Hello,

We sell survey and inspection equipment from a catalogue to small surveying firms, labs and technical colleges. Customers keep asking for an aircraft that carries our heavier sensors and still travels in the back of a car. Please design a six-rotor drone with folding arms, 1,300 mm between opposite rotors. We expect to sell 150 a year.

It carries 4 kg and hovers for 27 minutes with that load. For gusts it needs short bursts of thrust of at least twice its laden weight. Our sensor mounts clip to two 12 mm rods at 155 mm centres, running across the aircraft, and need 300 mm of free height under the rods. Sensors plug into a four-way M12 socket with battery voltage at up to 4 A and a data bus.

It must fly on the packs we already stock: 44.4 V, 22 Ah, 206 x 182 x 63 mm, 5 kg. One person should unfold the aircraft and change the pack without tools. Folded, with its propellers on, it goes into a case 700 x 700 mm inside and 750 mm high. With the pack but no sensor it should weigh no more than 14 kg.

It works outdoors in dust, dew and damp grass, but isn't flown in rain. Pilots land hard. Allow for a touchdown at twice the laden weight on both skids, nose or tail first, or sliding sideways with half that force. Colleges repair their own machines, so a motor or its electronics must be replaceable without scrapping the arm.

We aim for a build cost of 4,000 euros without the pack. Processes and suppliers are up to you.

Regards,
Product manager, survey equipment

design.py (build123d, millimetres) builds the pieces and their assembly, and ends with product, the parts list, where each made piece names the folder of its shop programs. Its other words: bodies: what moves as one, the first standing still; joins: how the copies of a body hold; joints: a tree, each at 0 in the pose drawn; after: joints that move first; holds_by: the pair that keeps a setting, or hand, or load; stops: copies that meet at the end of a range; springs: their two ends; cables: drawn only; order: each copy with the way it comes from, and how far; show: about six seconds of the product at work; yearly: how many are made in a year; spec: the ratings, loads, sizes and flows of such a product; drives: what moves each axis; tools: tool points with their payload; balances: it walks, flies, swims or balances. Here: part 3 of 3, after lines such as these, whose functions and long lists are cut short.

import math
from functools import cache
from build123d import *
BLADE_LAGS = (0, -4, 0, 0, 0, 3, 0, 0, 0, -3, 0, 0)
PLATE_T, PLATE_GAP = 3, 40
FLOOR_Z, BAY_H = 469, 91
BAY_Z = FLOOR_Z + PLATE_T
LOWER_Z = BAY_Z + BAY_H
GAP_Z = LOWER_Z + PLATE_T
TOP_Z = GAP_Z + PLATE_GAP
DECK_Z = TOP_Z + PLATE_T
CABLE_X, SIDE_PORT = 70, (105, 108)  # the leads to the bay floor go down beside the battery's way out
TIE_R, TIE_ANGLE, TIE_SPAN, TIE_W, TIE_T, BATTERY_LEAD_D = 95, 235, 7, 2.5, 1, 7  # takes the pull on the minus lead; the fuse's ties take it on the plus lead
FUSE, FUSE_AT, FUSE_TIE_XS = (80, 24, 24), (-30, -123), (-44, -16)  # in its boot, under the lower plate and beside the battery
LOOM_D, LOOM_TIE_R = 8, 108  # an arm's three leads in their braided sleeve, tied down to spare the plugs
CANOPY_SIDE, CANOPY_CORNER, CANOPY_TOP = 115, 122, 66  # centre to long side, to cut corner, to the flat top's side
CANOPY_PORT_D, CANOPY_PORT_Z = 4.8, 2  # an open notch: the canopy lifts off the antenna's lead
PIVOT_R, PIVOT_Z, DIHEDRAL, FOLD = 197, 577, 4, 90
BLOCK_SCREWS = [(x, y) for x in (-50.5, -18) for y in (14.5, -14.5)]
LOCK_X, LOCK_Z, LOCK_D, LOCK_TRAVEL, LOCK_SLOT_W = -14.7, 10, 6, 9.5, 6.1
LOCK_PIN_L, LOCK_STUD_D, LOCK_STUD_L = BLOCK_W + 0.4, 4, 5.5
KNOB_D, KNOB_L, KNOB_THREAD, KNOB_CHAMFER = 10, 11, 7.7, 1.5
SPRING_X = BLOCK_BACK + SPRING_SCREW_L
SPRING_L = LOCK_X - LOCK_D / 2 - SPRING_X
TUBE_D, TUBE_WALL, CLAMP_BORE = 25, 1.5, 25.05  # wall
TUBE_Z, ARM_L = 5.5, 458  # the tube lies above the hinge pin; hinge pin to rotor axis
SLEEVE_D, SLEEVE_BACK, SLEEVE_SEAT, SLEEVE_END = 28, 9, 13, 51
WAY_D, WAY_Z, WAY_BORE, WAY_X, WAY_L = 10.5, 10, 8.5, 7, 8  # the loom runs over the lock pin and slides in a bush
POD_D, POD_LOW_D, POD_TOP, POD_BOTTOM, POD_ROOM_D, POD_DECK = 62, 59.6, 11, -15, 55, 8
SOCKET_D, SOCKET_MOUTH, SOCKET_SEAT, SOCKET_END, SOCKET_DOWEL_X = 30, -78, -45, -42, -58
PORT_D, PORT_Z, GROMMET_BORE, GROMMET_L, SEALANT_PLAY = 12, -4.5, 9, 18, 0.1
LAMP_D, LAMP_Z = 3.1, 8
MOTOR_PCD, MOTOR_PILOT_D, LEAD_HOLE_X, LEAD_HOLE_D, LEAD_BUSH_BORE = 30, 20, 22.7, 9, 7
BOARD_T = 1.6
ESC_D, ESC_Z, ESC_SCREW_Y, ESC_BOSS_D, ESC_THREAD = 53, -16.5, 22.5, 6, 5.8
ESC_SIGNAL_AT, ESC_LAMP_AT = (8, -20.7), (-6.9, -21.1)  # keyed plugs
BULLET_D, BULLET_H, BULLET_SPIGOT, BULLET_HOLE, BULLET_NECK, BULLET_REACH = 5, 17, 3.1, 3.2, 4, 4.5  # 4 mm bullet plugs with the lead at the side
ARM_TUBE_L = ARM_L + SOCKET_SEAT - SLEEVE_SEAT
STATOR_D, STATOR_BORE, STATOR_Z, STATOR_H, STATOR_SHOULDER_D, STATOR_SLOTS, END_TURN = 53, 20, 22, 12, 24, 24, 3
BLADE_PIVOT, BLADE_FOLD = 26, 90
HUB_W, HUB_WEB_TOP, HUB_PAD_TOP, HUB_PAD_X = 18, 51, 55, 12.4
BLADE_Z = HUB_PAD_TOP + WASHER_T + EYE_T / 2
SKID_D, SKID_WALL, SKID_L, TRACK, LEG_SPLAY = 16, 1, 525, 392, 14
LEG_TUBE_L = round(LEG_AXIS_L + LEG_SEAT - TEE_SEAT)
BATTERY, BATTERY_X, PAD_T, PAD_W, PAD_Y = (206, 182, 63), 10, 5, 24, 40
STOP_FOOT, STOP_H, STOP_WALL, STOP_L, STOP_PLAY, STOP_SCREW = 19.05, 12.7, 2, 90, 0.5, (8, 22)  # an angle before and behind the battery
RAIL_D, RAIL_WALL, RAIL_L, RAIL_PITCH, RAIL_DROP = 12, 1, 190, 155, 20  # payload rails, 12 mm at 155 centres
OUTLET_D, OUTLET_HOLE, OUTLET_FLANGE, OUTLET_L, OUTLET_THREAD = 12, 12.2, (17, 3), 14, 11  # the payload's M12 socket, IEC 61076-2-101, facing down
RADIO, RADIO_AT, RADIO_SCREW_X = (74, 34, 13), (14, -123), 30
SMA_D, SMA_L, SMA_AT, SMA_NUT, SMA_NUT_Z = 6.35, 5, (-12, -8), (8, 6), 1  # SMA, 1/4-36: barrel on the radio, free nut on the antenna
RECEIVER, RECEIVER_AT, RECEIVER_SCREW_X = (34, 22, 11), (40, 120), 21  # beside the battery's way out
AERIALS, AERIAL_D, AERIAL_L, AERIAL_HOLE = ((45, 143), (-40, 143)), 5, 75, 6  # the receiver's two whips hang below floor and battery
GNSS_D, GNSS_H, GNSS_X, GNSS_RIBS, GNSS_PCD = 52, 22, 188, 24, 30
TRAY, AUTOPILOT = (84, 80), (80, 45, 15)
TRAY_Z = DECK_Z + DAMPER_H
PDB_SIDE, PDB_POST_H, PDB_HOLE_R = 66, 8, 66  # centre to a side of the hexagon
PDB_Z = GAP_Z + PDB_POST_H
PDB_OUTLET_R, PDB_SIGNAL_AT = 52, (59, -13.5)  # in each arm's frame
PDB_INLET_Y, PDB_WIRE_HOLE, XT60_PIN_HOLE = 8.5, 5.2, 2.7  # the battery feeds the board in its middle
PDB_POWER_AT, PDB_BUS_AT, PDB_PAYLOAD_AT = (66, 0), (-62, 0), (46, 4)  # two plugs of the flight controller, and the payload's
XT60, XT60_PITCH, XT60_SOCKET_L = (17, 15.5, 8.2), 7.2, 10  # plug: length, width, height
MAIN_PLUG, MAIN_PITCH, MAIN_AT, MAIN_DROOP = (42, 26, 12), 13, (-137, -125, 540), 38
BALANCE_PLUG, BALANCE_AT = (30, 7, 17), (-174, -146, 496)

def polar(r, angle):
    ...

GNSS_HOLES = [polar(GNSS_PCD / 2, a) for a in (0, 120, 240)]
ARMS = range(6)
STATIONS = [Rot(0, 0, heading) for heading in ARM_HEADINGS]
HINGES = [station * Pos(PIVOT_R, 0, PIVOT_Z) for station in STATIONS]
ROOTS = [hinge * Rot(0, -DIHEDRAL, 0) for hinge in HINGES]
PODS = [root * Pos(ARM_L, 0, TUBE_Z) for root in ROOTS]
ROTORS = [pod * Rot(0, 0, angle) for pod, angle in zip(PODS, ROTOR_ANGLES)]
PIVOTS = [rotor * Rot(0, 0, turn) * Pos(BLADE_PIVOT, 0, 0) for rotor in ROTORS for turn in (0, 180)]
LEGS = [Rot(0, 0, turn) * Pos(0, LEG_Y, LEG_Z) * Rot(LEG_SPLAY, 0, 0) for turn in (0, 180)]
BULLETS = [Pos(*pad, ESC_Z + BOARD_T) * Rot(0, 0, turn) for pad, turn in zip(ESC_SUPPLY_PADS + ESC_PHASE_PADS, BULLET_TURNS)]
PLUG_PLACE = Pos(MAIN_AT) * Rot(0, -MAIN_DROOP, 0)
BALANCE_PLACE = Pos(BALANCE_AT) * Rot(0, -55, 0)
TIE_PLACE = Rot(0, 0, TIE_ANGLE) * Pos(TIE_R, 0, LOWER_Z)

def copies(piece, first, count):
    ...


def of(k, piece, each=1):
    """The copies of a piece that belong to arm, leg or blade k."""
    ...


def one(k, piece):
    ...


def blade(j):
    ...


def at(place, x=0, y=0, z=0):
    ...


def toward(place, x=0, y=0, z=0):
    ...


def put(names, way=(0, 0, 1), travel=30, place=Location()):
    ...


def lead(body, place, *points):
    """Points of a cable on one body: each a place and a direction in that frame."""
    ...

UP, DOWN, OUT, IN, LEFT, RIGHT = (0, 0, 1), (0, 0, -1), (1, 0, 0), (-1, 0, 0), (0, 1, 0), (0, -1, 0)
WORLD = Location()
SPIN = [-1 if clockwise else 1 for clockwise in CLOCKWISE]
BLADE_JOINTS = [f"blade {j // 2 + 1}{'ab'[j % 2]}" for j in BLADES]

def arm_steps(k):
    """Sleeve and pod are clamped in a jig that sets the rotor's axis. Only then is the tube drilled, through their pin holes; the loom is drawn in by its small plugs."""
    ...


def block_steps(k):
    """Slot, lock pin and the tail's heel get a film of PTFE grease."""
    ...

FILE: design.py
def leg_steps(k):
    leg, (outer, inner), (front, rear) = LEGS[k], of(k, "Tee half", 2), of(k, "Skid plug", 2)
    return [{"put": of(k, "Leg socket")}, put(of(k, "Leg tube"), DOWN, 70, leg), put(of(k, "Leg screw", 2), OUT, 35, leg), put(of(k, "Leg dowel"), LEFT, 25, leg),
            put(inner, RIGHT, 30, leg), put(of(k, "Skid tube"), LEFT, 40, leg), put(outer, LEFT, 30, leg), put(of(k, "Tee screw", 4), LEFT, 30, leg),
            put(of(k, "Tee nut", 4), RIGHT, 25, leg), put(front, OUT, 20, leg), put(rear, IN, 20, leg)]


def rail_steps(k):
    (left, right), (left_ring, right_ring) = of(k, "Rail hanger", 2), of(k, "Rail grommet", 2)
    ring = lambda hanger, grommet: {"group": hanger, "steps": [{"put": [hanger]}, put(grommet, LEFT, 15)]}
    return [{"put": of(k, "Payload rail")}, ring(left, left_ring), put("@" + left, LEFT, 40), ring(right, right_ring), put("@" + right, RIGHT, 40),
            *[put(collar, way, 30) for collar, way in zip(of(k, "Rail collar", 2), (LEFT, RIGHT))]]


def propeller_steps(k):
    """Blades are weighed on a knife edge and kept in pairs whose moments about the rotor's axis agree within 3 g mm; the heavier one is sanded at its tip."""
    rotor, washers = ROTORS[k], of(k, "Blade washer", 4)
    return [put(names, UP, 35, rotor) for names in (of(k, "Propeller hub"), of(k, "Hub screw", 4), of(k, "Blade bush", 2), washers[::2], [blade(2 * k), blade(2 * k + 1)],
                                                    washers[1::2], of(k, "Wave spring", 2), of(k, "Hub plate"), of(k, "Blade screw", 2))]


def grouped(name, steps, way, travel, place=WORLD):
    return [{"group": name, "steps": steps}, put("@" + name, way, travel, place)]


LOWER_STEPS = [
    {"put": ["Lower plate-1"]}, put(["Lower grommet-1", *copies("Side grommet", 0, 2)], UP, 10), *[step for k in ARMS for step in grouped(f"block {k + 1}", block_steps(k), UP, 50)],
    put(copies("Spacer post", 0, 9), UP, 50), put(copies("Lower screw", 0, 33), DOWN, 15),
    put(copies("Board post", 0, 4), UP, 50), put(copies("Board screw", 0, 4), DOWN, 15),
    *grouped("distribution board", [{"put": ["Distribution board-1"]}, put(copies("Arm socket", 0, 6))], UP, 50), put(copies("Board screw", 4, 4), UP, 50),
    put("Main fuse-1", DOWN), {"put": ["Cable tie-1", *copies("Fuse tie", 0, 2)], "in_place": "tied"},
]
TOP_STEPS = [
    {"put": ["Top plate-1"]}, put(copies("Top grommet", 0, 2), UP, 10), put("GNSS antenna-1"), put(copies("Antenna screw", 0, 3), DOWN, 15), put(copies("Tray damper", 0, 4)),
    put("Autopilot tray-1"), put("Flight controller-1"),
]
ORDER = [
    {"put": ["Bay floor-1"]}, put("Leg bridge-1", DOWN, 20),
    *[step for k in range(2) for step in grouped(f"leg {k + 1}", leg_steps(k), DOWN, 20) + grouped(f"rail {k + 1}", rail_steps(k), DOWN, 20)],
    put(copies("Bridge screw", 0, 8) + copies("Hanger screw", 0, 8)), put(copies("Battery pad", 0, 2)),
    put(copies("Battery stop", 0, 2)), put(copies("Stop screw", 0, 4)), put(copies("Stop nut", 0, 4), DOWN, 15), put("Stop pad-1", IN, 5), put("Stop pad-2", OUT, 5),
    put("Payload socket-1", DOWN, 20), put("Payload socket nut-1"),
    put("Data radio-1"), put("Radio antenna-1"), put(copies("Bay post", 0, 6), UP, 40), put(copies("Floor screw", 0, 8), DOWN, 40),
    put("Control receiver-1"), put(copies("Receiver screw", 0, 2)), put(copies("Receiver nut", 0, 2), DOWN, 15), put(copies("Receiver antenna", 0, 2), DOWN, 15),
    *grouped("lower deck", LOWER_STEPS, UP, 30), put(copies("Bay screw", 0, 6), UP, 50),
    *[step for k in ARMS for step in (*grouped(f"arm {k + 1}", arm_steps(k), OUT, 50, ROOTS[k]), put(of(k, "Hinge pin"), RIGHT, 45, HINGES[k]),
                                      put(of(k, "Hinge clip"), OUT, 15, HINGES[k]), put(of(k, "Arm plug"), OUT, 20, HINGES[k]))],
    {"put": copies("Loom tie", 0, 6), "in_place": "tied"},
    *grouped("top deck", TOP_STEPS, UP, 30), put(copies("Top screw", 0, 29)), put("Canopy-1", UP, 40), put(copies("Canopy screw", 0, 4), UP, 40),
    *[step for k in ARMS for step in propeller_steps(k)],
    {"put": ["Battery-1"], "path": [[0, 0, round(STOP_H - PAD_T + 1)], [300, 0, 0]]}, {"put": copies("Battery strap", 0, 2), "in_place": "threaded"},
    put("Battery plug-1", RIGHT, 80), put("Balance plug-1", IN, 60),
]

# Supply rails
#   44.4 V (50.4 V charged): battery, anti-spark plug, 200 A fuse that breaks 20 kA, 10 mm2 leads to the distribution board; 38 A in laden hover, 192 A for seconds with all six motors at their peak.
#     Six XT60 outlets, each behind a 60 A fuse that breaks 1500 A; two 14 AWG wires through each arm to bullet plugs on the speed controller in its pod, 32 A at full thrust.
#     Plus is a socket on that board and minus a pin, so that they go on one way only.
#     Three 1.5 mm2 leads with bullet plugs from there to the motor: 15 A at its rated torque and 37 A at its peak; the controller is built for 40 A.
#     The payload's socket under the floor, behind a 4 A fuse, with a CAN bus of its own.
#   5 V, twice 1 A: two fused converters on the distribution board, to the flight controller; it feeds GNSS antenna and control receiver from one, the data radio from the other.
#   10 V and 3.3 V: made on each speed controller, for its gate drivers, its processor and the navigation LED.
# Signals: CAN at 500 kbit/s from the flight controller through the distribution board to each speed controller, which reports its current and temperature.
#   Each controller also has a throttle pulse line of its own, and follows it if the bus fails.
# The motors have no encoder or brake.
# The drives stop by radio command, on loss of both throttle signals, and when the battery plug is pulled.
ESC_TOP, PDB_TOP, PLUG_H = ESC_Z + BOARD_T, PDB_Z + BOARD_T, 5.5
POWER_D, SIGNAL_D, PHASE_D, LAMP_LEAD_D = 3.4, 2.8, 3.2, 1.2
IN_LOOM = ((1.75, -0.9), (-1.75, -0.9), (0, 1.8))  # plus, minus and signal, across the loom
LOOM_BOW, LOOM_WAVE, LOOM_WAVES = (-28, 21), 6, 7  # a bow over the lock pin and waves in the tube hold the 15 mm that a folded arm draws out
# Service loops in the pod, long enough to lower the cup 30 mm with every lead plugged in
SUPPLY_LOOPS = (((-11.5, 2.5, -0.5), (7.5, 2.5, -2.5), (11.5, 18.5, -4), (-3.5, 25, -0.5)), ((-10.5, -1, 1.5), (7, -4, 2), (9, -19.5, 3.5), (-6, -24.5, 2.5)))
SIGNAL_LOOP = ((-16, 4, 1.5), (-2.5, 25.5, 5), (15.5, 13.5, 6), (14.5, -12.5, 4.5))
LAMP_LOOP = ((-17, 3, 5), (-12.5, -2, 7), (-14, -13, 6.5), (-6, -21.5, 3))
PHASE_LOOPS = (((17, -5.5, -5.5), (3, -7, -8), (-4.5, 2.5, -4), (0.5, 12, 0)),
               ((14, 6.5, -6), (-3, 13, -2), (-13, -1, 4), (-2, -14, 0.5)),
               ((20, 4, -6.5), (4, 5, -9.5), (-4, -4.5, -9), (1, -14.5, -4)))


def through(start, places, end):
    """From one point and direction to another, heading at each place between them from the one before to the one after."""
    row = [start[0], *places, end[0]]
    return [start, *[(b, tuple(w - u for u, w in zip(a, c))) for a, b, c in zip(row, row[1:], row[2:])], end]


def into_bullet(n):
    return at(BULLETS[n], BULLET_REACH, 0, BULLET_H - BULLET_D / 2), toward(BULLETS[n], *IN)


def loom(k, y=0, z=0):
    """From the tie over the lock pin into the root sleeve; it bends at a radius of 20 mm or more, six times its thickest lead."""
    return (lead("frame", STATIONS[k], ((LOOM_TIE_R, y, GAP_Z + LOOM_D / 2 + z), OUT))
            + lead("frame", HINGES[k], ((LOOM_BOW[0], y, LOOM_BOW[1] + z), OUT), ((LOCK_X, y, LOOM_BOW[1] - 3 + z), (1, 0, -0.42)))
            + lead(f"arm {k + 1}", ROOTS[k], ((SLEEVE_BACK + 2, y, WAY_Z + z), OUT), ((SLEEVE_END, y, TUBE_Z + z), OUT)))


def arm_lead(k, n, start, places, end):
    """From the distribution board through hinge, tube and grommet into the pod."""
    (y, z), step = IN_LOOM[n], (ARM_L + SOCKET_MOUTH - SLEEVE_END) / (LOOM_WAVES + 1)
    waves = [((SLEEVE_END + (j + 1) * step, y + LOOM_WAVE * (-1) ** j, TUBE_Z + z), OUT) for j in range(LOOM_WAVES)]
    return (lead("frame", STATIONS[k], *start) + loom(k, y, z) + lead(f"arm {k + 1}", ROOTS[k], *waves)
            + lead(f"arm {k + 1}", PODS[k], ((SOCKET_SEAT - 5, y, PORT_Z + z), OUT), *through(((-POD_ROOM_D / 2, y, PORT_Z + z), OUT), places, end)))

def arm_cables(k):
    plug_end, arm = PDB_OUTLET_R - 2 + XT60_SOCKET_L + XT60[0], f"arm {k + 1}"
    power = [{"d": POWER_D, "finish": f"{colour} rubber", "through": arm_lead(k, n, [((plug_end, side * XT60_PITCH / 2, PDB_TOP + XT60[2] / 2), OUT)], SUPPLY_LOOPS[n], into_bullet(n))}
             for n, (colour, side) in enumerate((("red", 1), ("black", -1)))]
    x, y = PDB_SIGNAL_AT
    signal = arm_lead(k, 2, [((x, y, PDB_TOP + PLUG_H), UP), ((x + 12, y + 3, PDB_TOP + PLUG_H + 12), (1, 0.3, 0))], SIGNAL_LOOP, ((*ESC_SIGNAL_AT, ESC_TOP + PLUG_H), DOWN))
    phases = [{"d": PHASE_D, "finish": "black rubber", "through": lead(arm, PODS[k], ((LEAD_HOLE_X + x, y, STATOR_Z - END_TURN), DOWN),
                                                                       *through(((LEAD_HOLE_X + x, y, POD_DECK), DOWN), places, into_bullet(2 + n)))}
              for n, (places, (x, y)) in enumerate(zip(PHASE_LOOPS, (polar(1.9, angle) for angle in (270, 150, 30))))]
    lamp = lead(arm, PODS[k], ((SOCKET_SEAT - 5, 0, LAMP_Z), IN), ((SOCKET_SEAT - 10, 1.3, 3), DOWN), ((SOCKET_SEAT - 4, 2.6, PORT_Z + 2.2), OUT),
                *through(((-POD_ROOM_D / 2, 2.6, PORT_Z + 2.2), OUT), LAMP_LOOP, ((*ESC_LAMP_AT, ESC_TOP + PLUG_H), DOWN)))
    return [*power, {"d": SIGNAL_D, "finish": "black rubber", "through": signal}, *phases, {"d": LAMP_LEAD_D, "finish": "white rubber", "through": lamp},
            {"d": LOOM_D, "finish": "black fabric", "through": loom(k)}]  # the last is the braided sleeve round the first three


def battery_cables():
    rear, half, cables = BATTERY_X - BATTERY[0] / 2, MAIN_PLUG[0] / 2, []
    fuse_x, fuse_y, fuse_z = *FUSE_AT, LOWER_Z - FUSE[2] / 2
    for colour, side in (("red", -1), ("black", 1)):
        y = side * MAIN_PITCH / 2
        loop = lead("frame", WORLD, ((rear, -74 + y, BAY_Z + 14), IN), ((-150, -99 + y, BAY_Z + 11), (-1, -0.7, 0.4)), ((-165, -120 + y, BAY_Z + 36), (0.1, -0.5, 1)))
        start = lead("frame", PLUG_PLACE, ((half, y, 0), OUT)) + lead("frame", WORLD, ((-104, -122 + y, LOWER_Z - 4.5), (1, 0.4, 0)))
        rise = lead("frame", WORLD, ((-14 * side, side * PDB_INLET_Y - 20, LOWER_Z - 14), (0.7 * side, 1, 0.1)), ((0, side * PDB_INLET_Y, PDB_Z), UP))
        if colour == "red":  # by way of the fuse, whose far lug is turned inward
            feeds = [start + lead("frame", WORLD, ((fuse_x - FUSE[0] / 2, fuse_y, fuse_z), OUT)), lead("frame", WORLD, ((fuse_x + 29, fuse_y + FUSE[1] / 2, fuse_z), LEFT)) + rise]
        else:
            feeds = [start + lead("frame", TIE_PLACE, ((0, 0, -BATTERY_LEAD_D / 2), IN)) + rise]
        cables += [{"d": BATTERY_LEAD_D, "finish": f"{colour} rubber", "through": run} for run in (loop + lead("frame", PLUG_PLACE, ((-half, y, 0), OUT)), *feeds)]
    balance = lead("frame", WORLD, ((rear, -84, BAY_Z + 52), IN), ((-128, -128, BAY_Z + 48), (-0.7, -1, 0))) + lead("frame", BALANCE_PLACE, ((BALANCE_PLUG[0] / 2, 0, 0), IN))
    return cables + [{"d": 5, "finish": "red rubber", "through": balance}]


def avionics_cables():
    port, end, (side_x, side_y) = TRAY_Z + PLATE_T + 6, AUTOPILOT[0] / 2, SIDE_PORT
    front = lambda y: [((end, y, port), OUT), ((CABLE_X, y, TOP_Z + PLATE_T / 2), DOWN)]
    to_bay = lambda side, y: [((88, side * 30 + y, TOP_Z - 14), (0.2, side, 0)), ((side_x - 4, side * (side_y - 22) + y, TOP_Z - 16), (0.2, side, -0.2)), ((side_x, side * side_y + y, LOWER_Z), DOWN)]
    receiver_x, radio_x = RECEIVER_AT[0] + RECEIVER[0] / 2, RADIO_AT[0] + RADIO[0] / 2
    routes = (
        (3, [((end, 12, port), OUT), ((CANOPY_SIDE - 22, 0, DECK_Z + CANOPY_PORT_Z), OUT), ((CANOPY_SIDE + 8, 0, DECK_Z + CANOPY_PORT_Z), OUT),
             ((GNSS_X - GNSS_D / 2, 0, DECK_Z + CANOPY_PORT_Z), OUT)]),  # GNSS antenna
        (3, front(0) + [((*PDB_POWER_AT, PDB_TOP + PLUG_H), DOWN)]),  # 5 V, the battery's voltage and the payload's CAN
        (3.5, [((-end, 0, port), IN), ((-CABLE_X, 0, TOP_Z + PLATE_T / 2), DOWN), ((*PDB_BUS_AT, PDB_TOP + PLUG_H), DOWN)]),  # CAN and six throttle lines
        (2.4, front(2.8) + to_bay(1, 3) + [((84, RECEIVER_AT[1] - 6, BAY_Z + 7), IN), ((receiver_x, RECEIVER_AT[1] - 6, BAY_Z + 7), IN)]),  # control receiver
        (2.4, front(-2.8) + to_bay(-1, 0) + [((116, -114, BAY_Z + 20), DOWN), ((98, -124, BAY_Z + 2), IN), ((72, -112, BAY_Z + 2), (-1, 0.3, 0)), ((radio_x, RADIO_AT[1] + 11, BAY_Z + 5), IN)]),  # data radio
        (4.5, [((*PDB_PAYLOAD_AT, PDB_TOP + 10), UP), ((62, 10, TOP_Z - 6), (1, 0.4, 0))] + to_bay(1, -2)[1:] + [((*SIDE_PORT, FLOOR_Z + OUTLET_THREAD), DOWN)]),  # payload socket
        *[(1.2, [((RECEIVER_AT[0] - RECEIVER[0] / 2, RECEIVER_AT[1] + y, BAY_Z + 8), IN), ((10, RECEIVER_AT[1] + y + 6, BAY_Z + 14), (way, 1, 0.3)), ((*foot, BAY_Z + 3), DOWN)])
          for foot, y, way in zip(AERIALS, (8, 4), (0, -3))],  # the receiver's antennas
    )
    return [{"d": d, "finish": "black rubber", "through": lead("frame", WORLD, *points)} for d, points in routes]


def made(folder, material, finish, *threads, **more):
    return {"folder": folder, "material": material, "finish": finish, **({"threads": list(threads)} if threads else {}), **more}


def bought(name, finish=None, **more):
    return {"bought": name, **({"finish": finish} if finish else {}), **more}


def carbon_tube(d, wall, length):
    return bought(f"roll-wrapped carbon fibre tube {d:g} x {d - 2 * wall:g}, cut to {length:g}", CARBON, material="carbon fibre",
                  grams=round(CARBON_DENSITY * math.pi * (d - wall) * wall * length / 1000))


def tapped(d, start, end, male=False):
    return {"male": male, "d": d, "pitch": {3: 0.5, 4: 0.7, SMA_D: 0.706, OUTLET_D: 1}[d], "from": list(start), "to": list(end)}


CARBON, BLACK, STEEL = "#232427 plastic", "#1b1c1e anodised", "stainless steel"
AL, AL_STRONG, STAINLESS, HARD_STAINLESS = "aluminium 6061-T6", "aluminium 7075-T6", "stainless steel 303", "stainless steel 420"
LAMINATE = "phenolic laminate"
CARBON_DENSITY = 1.55  # stock tube of 70 GPa, whose pin and peg holes are drilled at assembly: an arm gives 3 mm at full thrust and rings under 33 Hz, below the rotors' speeds
BLADE_NYLON = "PA6-GF30"
BEARING = bought("BEARING 696")
LOCK_OPEN = lambda k: {f"lock {k + 1}": LOCK_TRAVEL}
BLADES_FOLDED = {name: BLADE_FOLD * (1, -1)[j % 2] - BLADE_LAGS[j] for j, name in enumerate(BLADE_JOINTS)}
each_arm = lambda joint, value: {f"{joint} {k + 1}": value for k in ARMS}
spun = lambda angle: {f"rotor {k + 1}": SPIN[k] * angle for k in ARMS}

product = {
    "name": "Folding-arm hexacopter drone",
    "yearly": 150,
    "pieces": {
        "Lower plate": made("lower_plate", LAMINATE, CARBON),
        "Top plate": made("top_plate", LAMINATE, CARBON),
        "Bay floor": made("bay_floor", LAMINATE, CARBON),
        "Autopilot tray": made("autopilot_tray", LAMINATE, CARBON),
        "Canopy": made("canopy", "ASA", "#1d1e20 plastic"),
        "Spacer post": made("spacer_post", AL, BLACK),
        "Bay post": made("bay_post", AL, BLACK),
        "Hinge block": made("hinge_block", AL_STRONG, BLACK),
        "Hinge pin": made("hinge_pin", HARD_STAINLESS, STEEL),
        "Lock pin": made("lock_pin", HARD_STAINLESS, STEEL, *[tapped(4, (0, 0, s * LOCK_PIN_L / 2), (0, 0, s * (LOCK_PIN_L / 2 + LOCK_STUD_L)), male=True) for s in (1, -1)]),
        "Lock knob": made("lock_knob", AL, "#b3201c anodised", tapped(4, (0, 0, 0), (0, 0, KNOB_THREAD))),
        "Lock spring": made("lock_spring", "stainless steel 304", STEEL),
        "Root sleeve": made("root_sleeve", AL_STRONG, BLACK),
        "Pod mount": made("pod_mount", AL, BLACK),
        "Lamp lens": made("lamp_lens", "PC", "white plastic"),
        "Pod gasket": made("pod_gasket", "silicone", "black rubber"),
        "Pod cup": made("pod_cup", AL, BLACK),
        "Thermal pad": made("thermal_pad", "silicone", "grey rubber"),  # ceramic-filled gap pad, 3 W/m K
        "Speed controller board": made("speed_controller", "FR4", "green plastic"),
        "Distribution board": made("distribution_board", "FR4", "green plastic"),
        "Motor base": made("motor_base", AL, "aluminium"),
        "Motor shaft": made("motor_shaft", HARD_STAINLESS, STEEL),
        "Bell cap": made("bell_cap", AL, "aluminium"),
        "Rotor ring": made("rotor_ring", "mild steel S235", "#141416 paint"),
        "Propeller hub": made("propeller_hub", AL_STRONG, BLACK),
        "Hub plate": made("hub_plate", AL_STRONG, BLACK),
        "Blade bush": made("blade_bush", STAINLESS, STEEL),
        "Blade washer": made("blade_washer", "acetal (POM)", "black plastic"),
        "Propeller blade CW": made("blade_cw", BLADE_NYLON, "#38393d plastic"),
        "Propeller blade CCW": made("blade_ccw", BLADE_NYLON, "#38393d plastic"),
        "Leg bridge": made("leg_bridge", AL, BLACK),
        "Leg socket": made("leg_socket", AL, BLACK),
        "Tee half": made("tee_half", "PA6-GF30", "black plastic"),
        "Skid plug": made("skid_plug", "rubber EPDM", "black rubber"),
        "Rail hanger": made("rail_hanger", AL, BLACK),
        "Battery pad": made("battery_pad", "rubber EPDM", "black rubber"),
        "Battery stop": made("battery_stop", AL, BLACK),
        "Stop pad": made("stop_pad", "rubber EPDM", "black rubber"),
        "Arm tube": carbon_tube(TUBE_D, TUBE_WALL, ARM_TUBE_L),
        "Leg tube": carbon_tube(TUBE_D, TUBE_WALL, LEG_TUBE_L),
        "Skid tube": carbon_tube(SKID_D, SKID_WALL, SKID_L),
        "Payload rail": carbon_tube(RAIL_D, RAIL_WALL, RAIL_L),
        # The lock knobs, and all screws in metal but the canopy's, are set with thread lock.
        # Sleeve, socket and leg screws pinch carbon tubes: they are tightened in turn to 0.35 N m, and no further.
        **{name: bought("ISO7380 M3x8", STEEL) for name in ("Top screw", "Lower screw", "Bay screw", "Floor screw", "Hanger screw", "Antenna screw")},
        **{name: bought("ISO4762 M3x10", STEEL) for name in ("Sleeve screw", "Socket screw")},
        **{name: bought("ISO4762 M3x10", "blackened steel") for name in ("Hub screw", "Leg screw")},
        "Board screw": bought("ISO7380 M3x6", STEEL),
        **{name: bought("ISO7380 M3x10", STEEL) for name in ("Bridge screw", "Receiver screw", "Stop screw")},
        **{name: bought("ISO10511 M3", STEEL) for name in ("Tee nut", "Receiver nut", "Stop nut")},
        **{name: bought("slotted spring pin ISO 8752 3 x 4", STEEL, material="stainless spring steel 301") for name in ("Sleeve dowel", "Socket dowel", "Leg dowel")},
        "Canopy screw": bought("ISO7380 M3x10", "blackened steel"),
        "Tee screw": bought("ISO4762 M3x14", "blackened steel"),
        "Controller screw": bought("ISO7380 M2.5x6", STEEL),
        "Cup screw": bought("ISO4762 M2.5x10", "blackened steel"),
        "Motor screw": bought("ISO4762 M3x8", STEEL),
        "Blade screw": bought("ISO7380 M4x25", STEEL),
        "Spring screw": bought("ISO4026 M5x5", STEEL),
        "Wave spring": bought("crest-to-crest wave spring for a 12 mm bore, 4.3 free, 60 N at 2 mm", STEEL, material="stainless spring steel 301", grams=0.3),
        "Hinge clip": bought("DIN6799 4"),
        "Shaft clip": bought("DIN6799 5"),
        "Shaft shim": bought("shim ring 6 x 8 x 0.2", STEEL, material=STEEL),
        "Bearing outer ring": BEARING,
        "Bearing inner ring": BEARING,
        "Motor stator": bought("frameless outrunner motor 5312, 24 slots 28 poles, 160 rpm/V, 44 V 1100 W", "copper", material="steel", grams=115),
        "Rotor magnets": bought("frameless outrunner motor 5312, 24 slots 28 poles, 160 rpm/V, 44 V 1100 W", "nickel", material="steel", grams=26),
        "Navigation LED": bought("LED 3", "clear"),
        "Pod grommet": bought("silicone cable sleeve 12 x 9, 18 long", "black rubber", material="silicone"),
        "Motor grommet": bought("silicone cable sleeve 9 x 7, 6.5 long", "black rubber", material="silicone"),
        "Rail grommet": bought("grommet 11.5 x 16 x 6", "black rubber", material="rubber EPDM"),
        **{name: bought("grommet 11 x 16 x 3", "black rubber", material="rubber EPDM") for name in ("Top grommet", "Side grommet")},
        "Lower grommet": bought("grommet 32 x 38 x 3", "black rubber", material="rubber EPDM"),
        "Loom bush": bought("nylon cable bush 10.5 x 8.5, 8 long", "black plastic", material="PA6"),
        **{name: bought("cable tie 2.5 x 100", "black plastic", material="PA6", flexible=True) for name in ("Cable tie", "Loom tie")},
        "Tray damper": bought("hollow silicone damper ball 13 x 10 for 6 mm holes, 0.5 N/mm along and 0.25 N/mm across", "black rubber", material="silicone"),
        "Rail collar": bought("aluminium clamp collar 12 x 24 x 8 with its M3 screw", BLACK, material="aluminium"),
        "Bullet plug": bought("4 mm bullet plug pair, board half and insulated right-angle cable half, 70 A", "gold", material="brass", grams=1.8),
        "Payload socket": bought("M12 panel socket, 4 ways, 60 V 4 A", "nickel", material="brass", grams=14, threads=[tapped(OUTLET_D, (0, 0, 0), (0, 0, OUTLET_THREAD), male=True)]),
        "Payload socket nut": bought("ISO4035 M12x1", STEEL),
        "Board post": bought("aluminium hexagon standoff M3 x 8", BLACK, material="aluminium", threads=[tapped(3, (0, 0, 0), (0, 0, PDB_POST_H))]),
        "Arm socket": bought("XT60PW board socket, 60 A", "#e8b81c plastic", material="PA6", grams=4),
        "Arm plug": bought("XT60 cable plug, 60 A", "#e8b81c plastic", material="PA6", grams=4),
        "Battery plug": bought("QS8-S anti-spark plug pair, 120 A lasting, 200 A for 30 s", "#e8b81c plastic", material="PA6", grams=38),
        "Main fuse": bought("class T fuse 200 A, 125 V DC, breaks 20 kA, with two cable lugs in an insulating boot", "black plastic", grams=110),
        "Fuse tie": bought("cable tie 2.5 x 160", "black plastic", material="PA6", flexible=True),
        "Balance plug": bought("balance plug, 2 x 7 ways at 2 mm pitch", "white plastic", material="PA6", grams=3),
        "Battery": bought("LiPo battery pack 12S 44.4 V 22 Ah, with protection and thermistor", "#55575c plastic", grams=5000),
        "Battery strap": bought("hook-and-loop battery strap 20 x 600", "black fabric", material="fabric", grams=12, flexible=True),
        "Flight controller": bought("flight controller with three IMUs and barometer, 5 V 2.5 W", "#2a2c30 plastic", grams=70),
        "GNSS antenna": bought("GNSS receiver and compass puck, 5 V 1 W", "#202124 plastic", grams=45, threads=[tapped(3, (x, y, 0), (x, y, 6)) for x, y in GNSS_HOLES]),
        "Data radio": bought("telemetry radio 2.4 GHz, 5 V 3 W", BLACK, material="aluminium", grams=60,
                             threads=[tapped(3, (s * RADIO_SCREW_X, 0, 0), (s * RADIO_SCREW_X, 0, 6)) for s in (1, -1)]
                             + [tapped(SMA_D, (*SMA_AT, RADIO[2]), (*SMA_AT, RADIO[2] + SMA_L), male=True)]),
        "Radio antenna": bought("rod antenna 2.4 GHz with elbow and SMA coupling nut", "#2b2c2f plastic", grams=14, threads=[tapped(SMA_D, (0, 0, SMA_NUT_Z), (0, 0, SMA_L))]),
        "Control receiver": bought("radio control receiver, 5 V 0.5 W", "black plastic", grams=14),
        "Receiver antenna": bought("rubber whip antenna 2.4 GHz with snap-in foot and coaxial lead", "black rubber", material="TPE", grams=3),
    },
    "bodies": {
        "frame": ["Lower plate-1"],
        **{f"lock {k + 1}": of(k, "Lock pin") + of(k, "Lock knob", 2) for k in ARMS},
        **{f"arm {k + 1}": [name for piece, each in (
            ("Root sleeve", 1), ("Loom bush", 1), ("Arm tube", 1), ("Sleeve screw", 2), ("Sleeve dowel", 1), ("Pod mount", 1), ("Socket screw", 2), ("Socket dowel", 1), ("Lamp lens", 1),
            ("Navigation LED", 1), ("Pod grommet", 1), ("Pod gasket", 1), ("Pod cup", 1), ("Cup screw", 4), ("Thermal pad", 1), ("Speed controller board", 1),
            ("Controller screw", 2), ("Bullet plug", len(BULLETS)), ("Motor base", 1), ("Motor screw", 4), ("Motor grommet", 1), ("Motor stator", 1), ("Bearing outer ring", 2)) for name in of(k, piece, each)] for k in ARMS},
        **{f"rotor {k + 1}": [name for piece, each in (
            ("Bell cap", 1), ("Bearing inner ring", 2), ("Motor shaft", 1), ("Shaft shim", 1), ("Shaft clip", 1), ("Rotor ring", 1), ("Rotor magnets", 1), ("Propeller hub", 1),
            ("Hub screw", 4), ("Hub plate", 1), ("Blade bush", 2), ("Blade washer", 4), ("Wave spring", 2), ("Blade screw", 2)) for name in of(k, piece, each)] for k in ARMS},
        **{name: [blade(j)] for j, name in enumerate(BLADE_JOINTS)},
    },
    "joins": [
        *[[one(k, a), one(k, b), how] for k in ARMS for a, b, how in (
            ("Root sleeve", "Arm tube", "clamp"), ("Pod mount", "Arm tube", "clamp"), ("Sleeve dowel", "Root sleeve", "press"), ("Socket dowel", "Pod mount", "press"),
            ("Thermal pad", "Pod cup", "glue"), ("Lamp lens", "Pod mount", "glue"), ("Navigation LED", "Pod mount", "glue"), ("Pod grommet", "Pod mount", "glue"),
            ("Loom bush", "Root sleeve", "glue"), ("Motor grommet", "Motor base", "glue"), ("Motor stator", "Motor base", "glue"),
            ("Motor shaft", "Bell cap", "press"), ("Rotor ring", "Bell cap", "glue"), ("Rotor magnets", "Rotor ring", "glue"), ("Arm plug", "Arm socket", "press"))],
        *[[ring, one(k, seat), "press"] for k in ARMS for piece, seat in (("Bearing outer ring", "Motor base"), ("Bearing inner ring", "Motor shaft")) for ring in of(k, piece, 2)],
        *[[one(k, "Arm socket"), "Distribution board-1", "solder"] for k in ARMS],
        *[[bullet, one(k, "Speed controller board"), "solder"] for k in ARMS for bullet in of(k, "Bullet plug", len(BULLETS))],
        *[[one(k, a), one(k, b), how] for k in range(2) for a, b, how in (("Leg socket", "Leg tube", "clamp"), ("Leg dowel", "Leg socket", "press"))],
        *[[half, one(k, tube), how] for k in range(2) for half in of(k, "Tee half", 2) for tube, how in (("Leg tube", "clamp"), ("Skid tube", "glue"))],
        *[[plug, one(k, "Skid tube"), "press"] for k in range(2) for plug in of(k, "Skid plug", 2)],
        *[[one(j, "Rail grommet"), other, how] for j in range(4) for other, how in ((one(j, "Rail hanger"), "snap"), (one(j // 2, "Payload rail"), "press"))],
        *[[one(j, "Rail collar"), one(j // 2, "Payload rail"), "clamp"] for j in range(4)],
        *[[aerial, "Bay floor-1", "snap"] for aerial in copies("Receiver antenna", 0, 2)],
        *[[damper, plate, "snap"] for damper in copies("Tray damper", 0, 4) for plate in ("Top plate-1", "Autopilot tray-1")],
        *[[one(k, "Stop pad"), one(k, "Battery stop"), "glue"] for k in range(2)],
        *[[pad, "Bay floor-1", "glue"] for pad in copies("Battery pad", 0, 2)],
        *[[strap, other, "tie"] for strap in copies("Battery strap", 0, 2) for other in ("Battery-1", "Bay floor-1")],
        *[[grommet, "Top plate-1", "snap"] for grommet in copies("Top grommet", 0, 2)],
        *[[grommet, "Lower plate-1", "snap"] for grommet in ("Lower grommet-1", *copies("Side grommet", 0, 2))],
        *[[tie, "Lower plate-1", "tie"] for tie in ("Cable tie-1", *copies("Loom tie", 0, 6))],
        *[[tie, other, "tie"] for tie in copies("Fuse tie", 0, 2) for other in ("Main fuse-1", "Lower plate-1")],
        ["Flight controller-1", "Autopilot tray-1", "glue"],
    ],
    "joints": [
        *[{"name": f"lock {k + 1}", "type": "slide", "on": "frame", "moves": f"lock {k + 1}", "at": at(HINGES[k], LOCK_X, 0, LOCK_Z), "axis": toward(HINGES[k], *IN),
           "range": [0, LOCK_TRAVEL]} for k in ARMS],
        *[{"name": f"fold {k + 1}", "type": "hinge", "on": "frame", "moves": f"arm {k + 1}", "at": at(HINGES[k]), "axis": toward(HINGES[k], *LEFT), "range": [0, FOLD],
           "after": LOCK_OPEN(k), "holds_by": [one(k, "Lock pin"), one(k, "Root sleeve")]} for k in ARMS],
        *[{"name": f"rotor {k + 1}", "type": "hinge", "on": f"arm {k + 1}", "moves": f"rotor {k + 1}", "at": at(PODS[k], z=STATOR_Z), "axis": toward(PODS[k], *UP)} for k in ARMS],
        *[{"name": name, "type": "hinge", "on": f"rotor {j // 2 + 1}", "moves": name, "at": at(PIVOTS[j], z=BLADE_Z), "axis": toward(PIVOTS[j], *UP),
           "range": [-BLADE_FOLD - BLADE_LAGS[j], BLADE_FOLD - BLADE_LAGS[j]], "holds_by": [of(j, "Blade washer", 2)[1], blade(j)]} for j, name in enumerate(BLADE_JOINTS)],
    ],
    "stops": [
        *[{"joint": f"fold {k + 1}", "at": angle, "between": [one(k, "Root sleeve"), one(k, "Hinge block")]} for k in ARMS for angle in (0, FOLD)],
        *[{"joint": f"lock {k + 1}", "at": end, "between": [one(k, "Lock pin"), one(k, piece)]} for k in ARMS for end, piece in ((0, "Root sleeve"), (LOCK_TRAVEL, "Hinge block"))],
        *[{"joint": name, "at": side * BLADE_FOLD - BLADE_LAGS[j], "between": [blade(j), one(j // 2, "Propeller hub")]} for j, name in enumerate(BLADE_JOINTS) for side in (1, -1)],
    ],
    "springs": [{"copy": spring, "from": ["frame", at(HINGES[k], SPRING_X, y, LOCK_Z)], "to": [f"lock {k + 1}", at(HINGES[k], SPRING_X + SPRING_L, y, LOCK_Z)]}
                for k in ARMS for spring, (_, y) in zip(of(k, "Lock spring", 2), BLOCK_SCREWS)],
    # With these blades, 2800 rpm lifts 26 N for 0.75 N m; the peak torque is reached at 4800 rpm and about 75 N.
    "drives": [{"joint": f"rotor {k + 1}", "by": [one(k, "Motor stator"), one(k, "Rotor magnets")], "rated": 0.9, "peak": 2.2, "speed": 5100 * 6, "brake": False} for k in ARMS],
    "tools": [{"on": "Payload rail-1", "at": [RAIL_PITCH / 2, 0, FLOOR_Z - RAIL_DROP - RAIL_D / 2], "payload_kg": 2},
              {"on": "Payload rail-2", "at": [-RAIL_PITCH / 2, 0, FLOOR_Z - RAIL_DROP - RAIL_D / 2], "payload_kg": 2}],
    "balances": True,
    "cables": [cable for k in ARMS for cable in arm_cables(k)] + battery_cables() + avionics_cables(),
    "order": ORDER,
    "show": [
        {"move": spun(360), "seconds": 1}, {"move": spun(2160), "seconds": 2, "steady": True},
        {"move": {**BLADES_FOLDED, **each_arm("lock", LOCK_TRAVEL)}, "seconds": 0.8}, {"move": each_arm("fold", FOLD - 5), "seconds": 1.2},
        {"move": each_arm("fold", 0), "seconds": 1.2}, {"move": {**dict.fromkeys(BLADE_JOINTS, 0), **each_arm("lock", 0)}, "seconds": 0.8},
    ],
    # Watts, hours and rpm are those of a hover with the full payload.
    "spec": {"grams": 11000, "volts": 44.4, "watts": 1700, "run_hours": 0.45, "use": "aircraft, outdoor", "rpm": 2900,
             "loads": [{"on": "Propeller hub-1", "newtons": 73, "way": toward(PODS[0], *UP), "at": at(PODS[0], z=HUB_WEB_TOP)}]},  # one rotor at full thrust
}
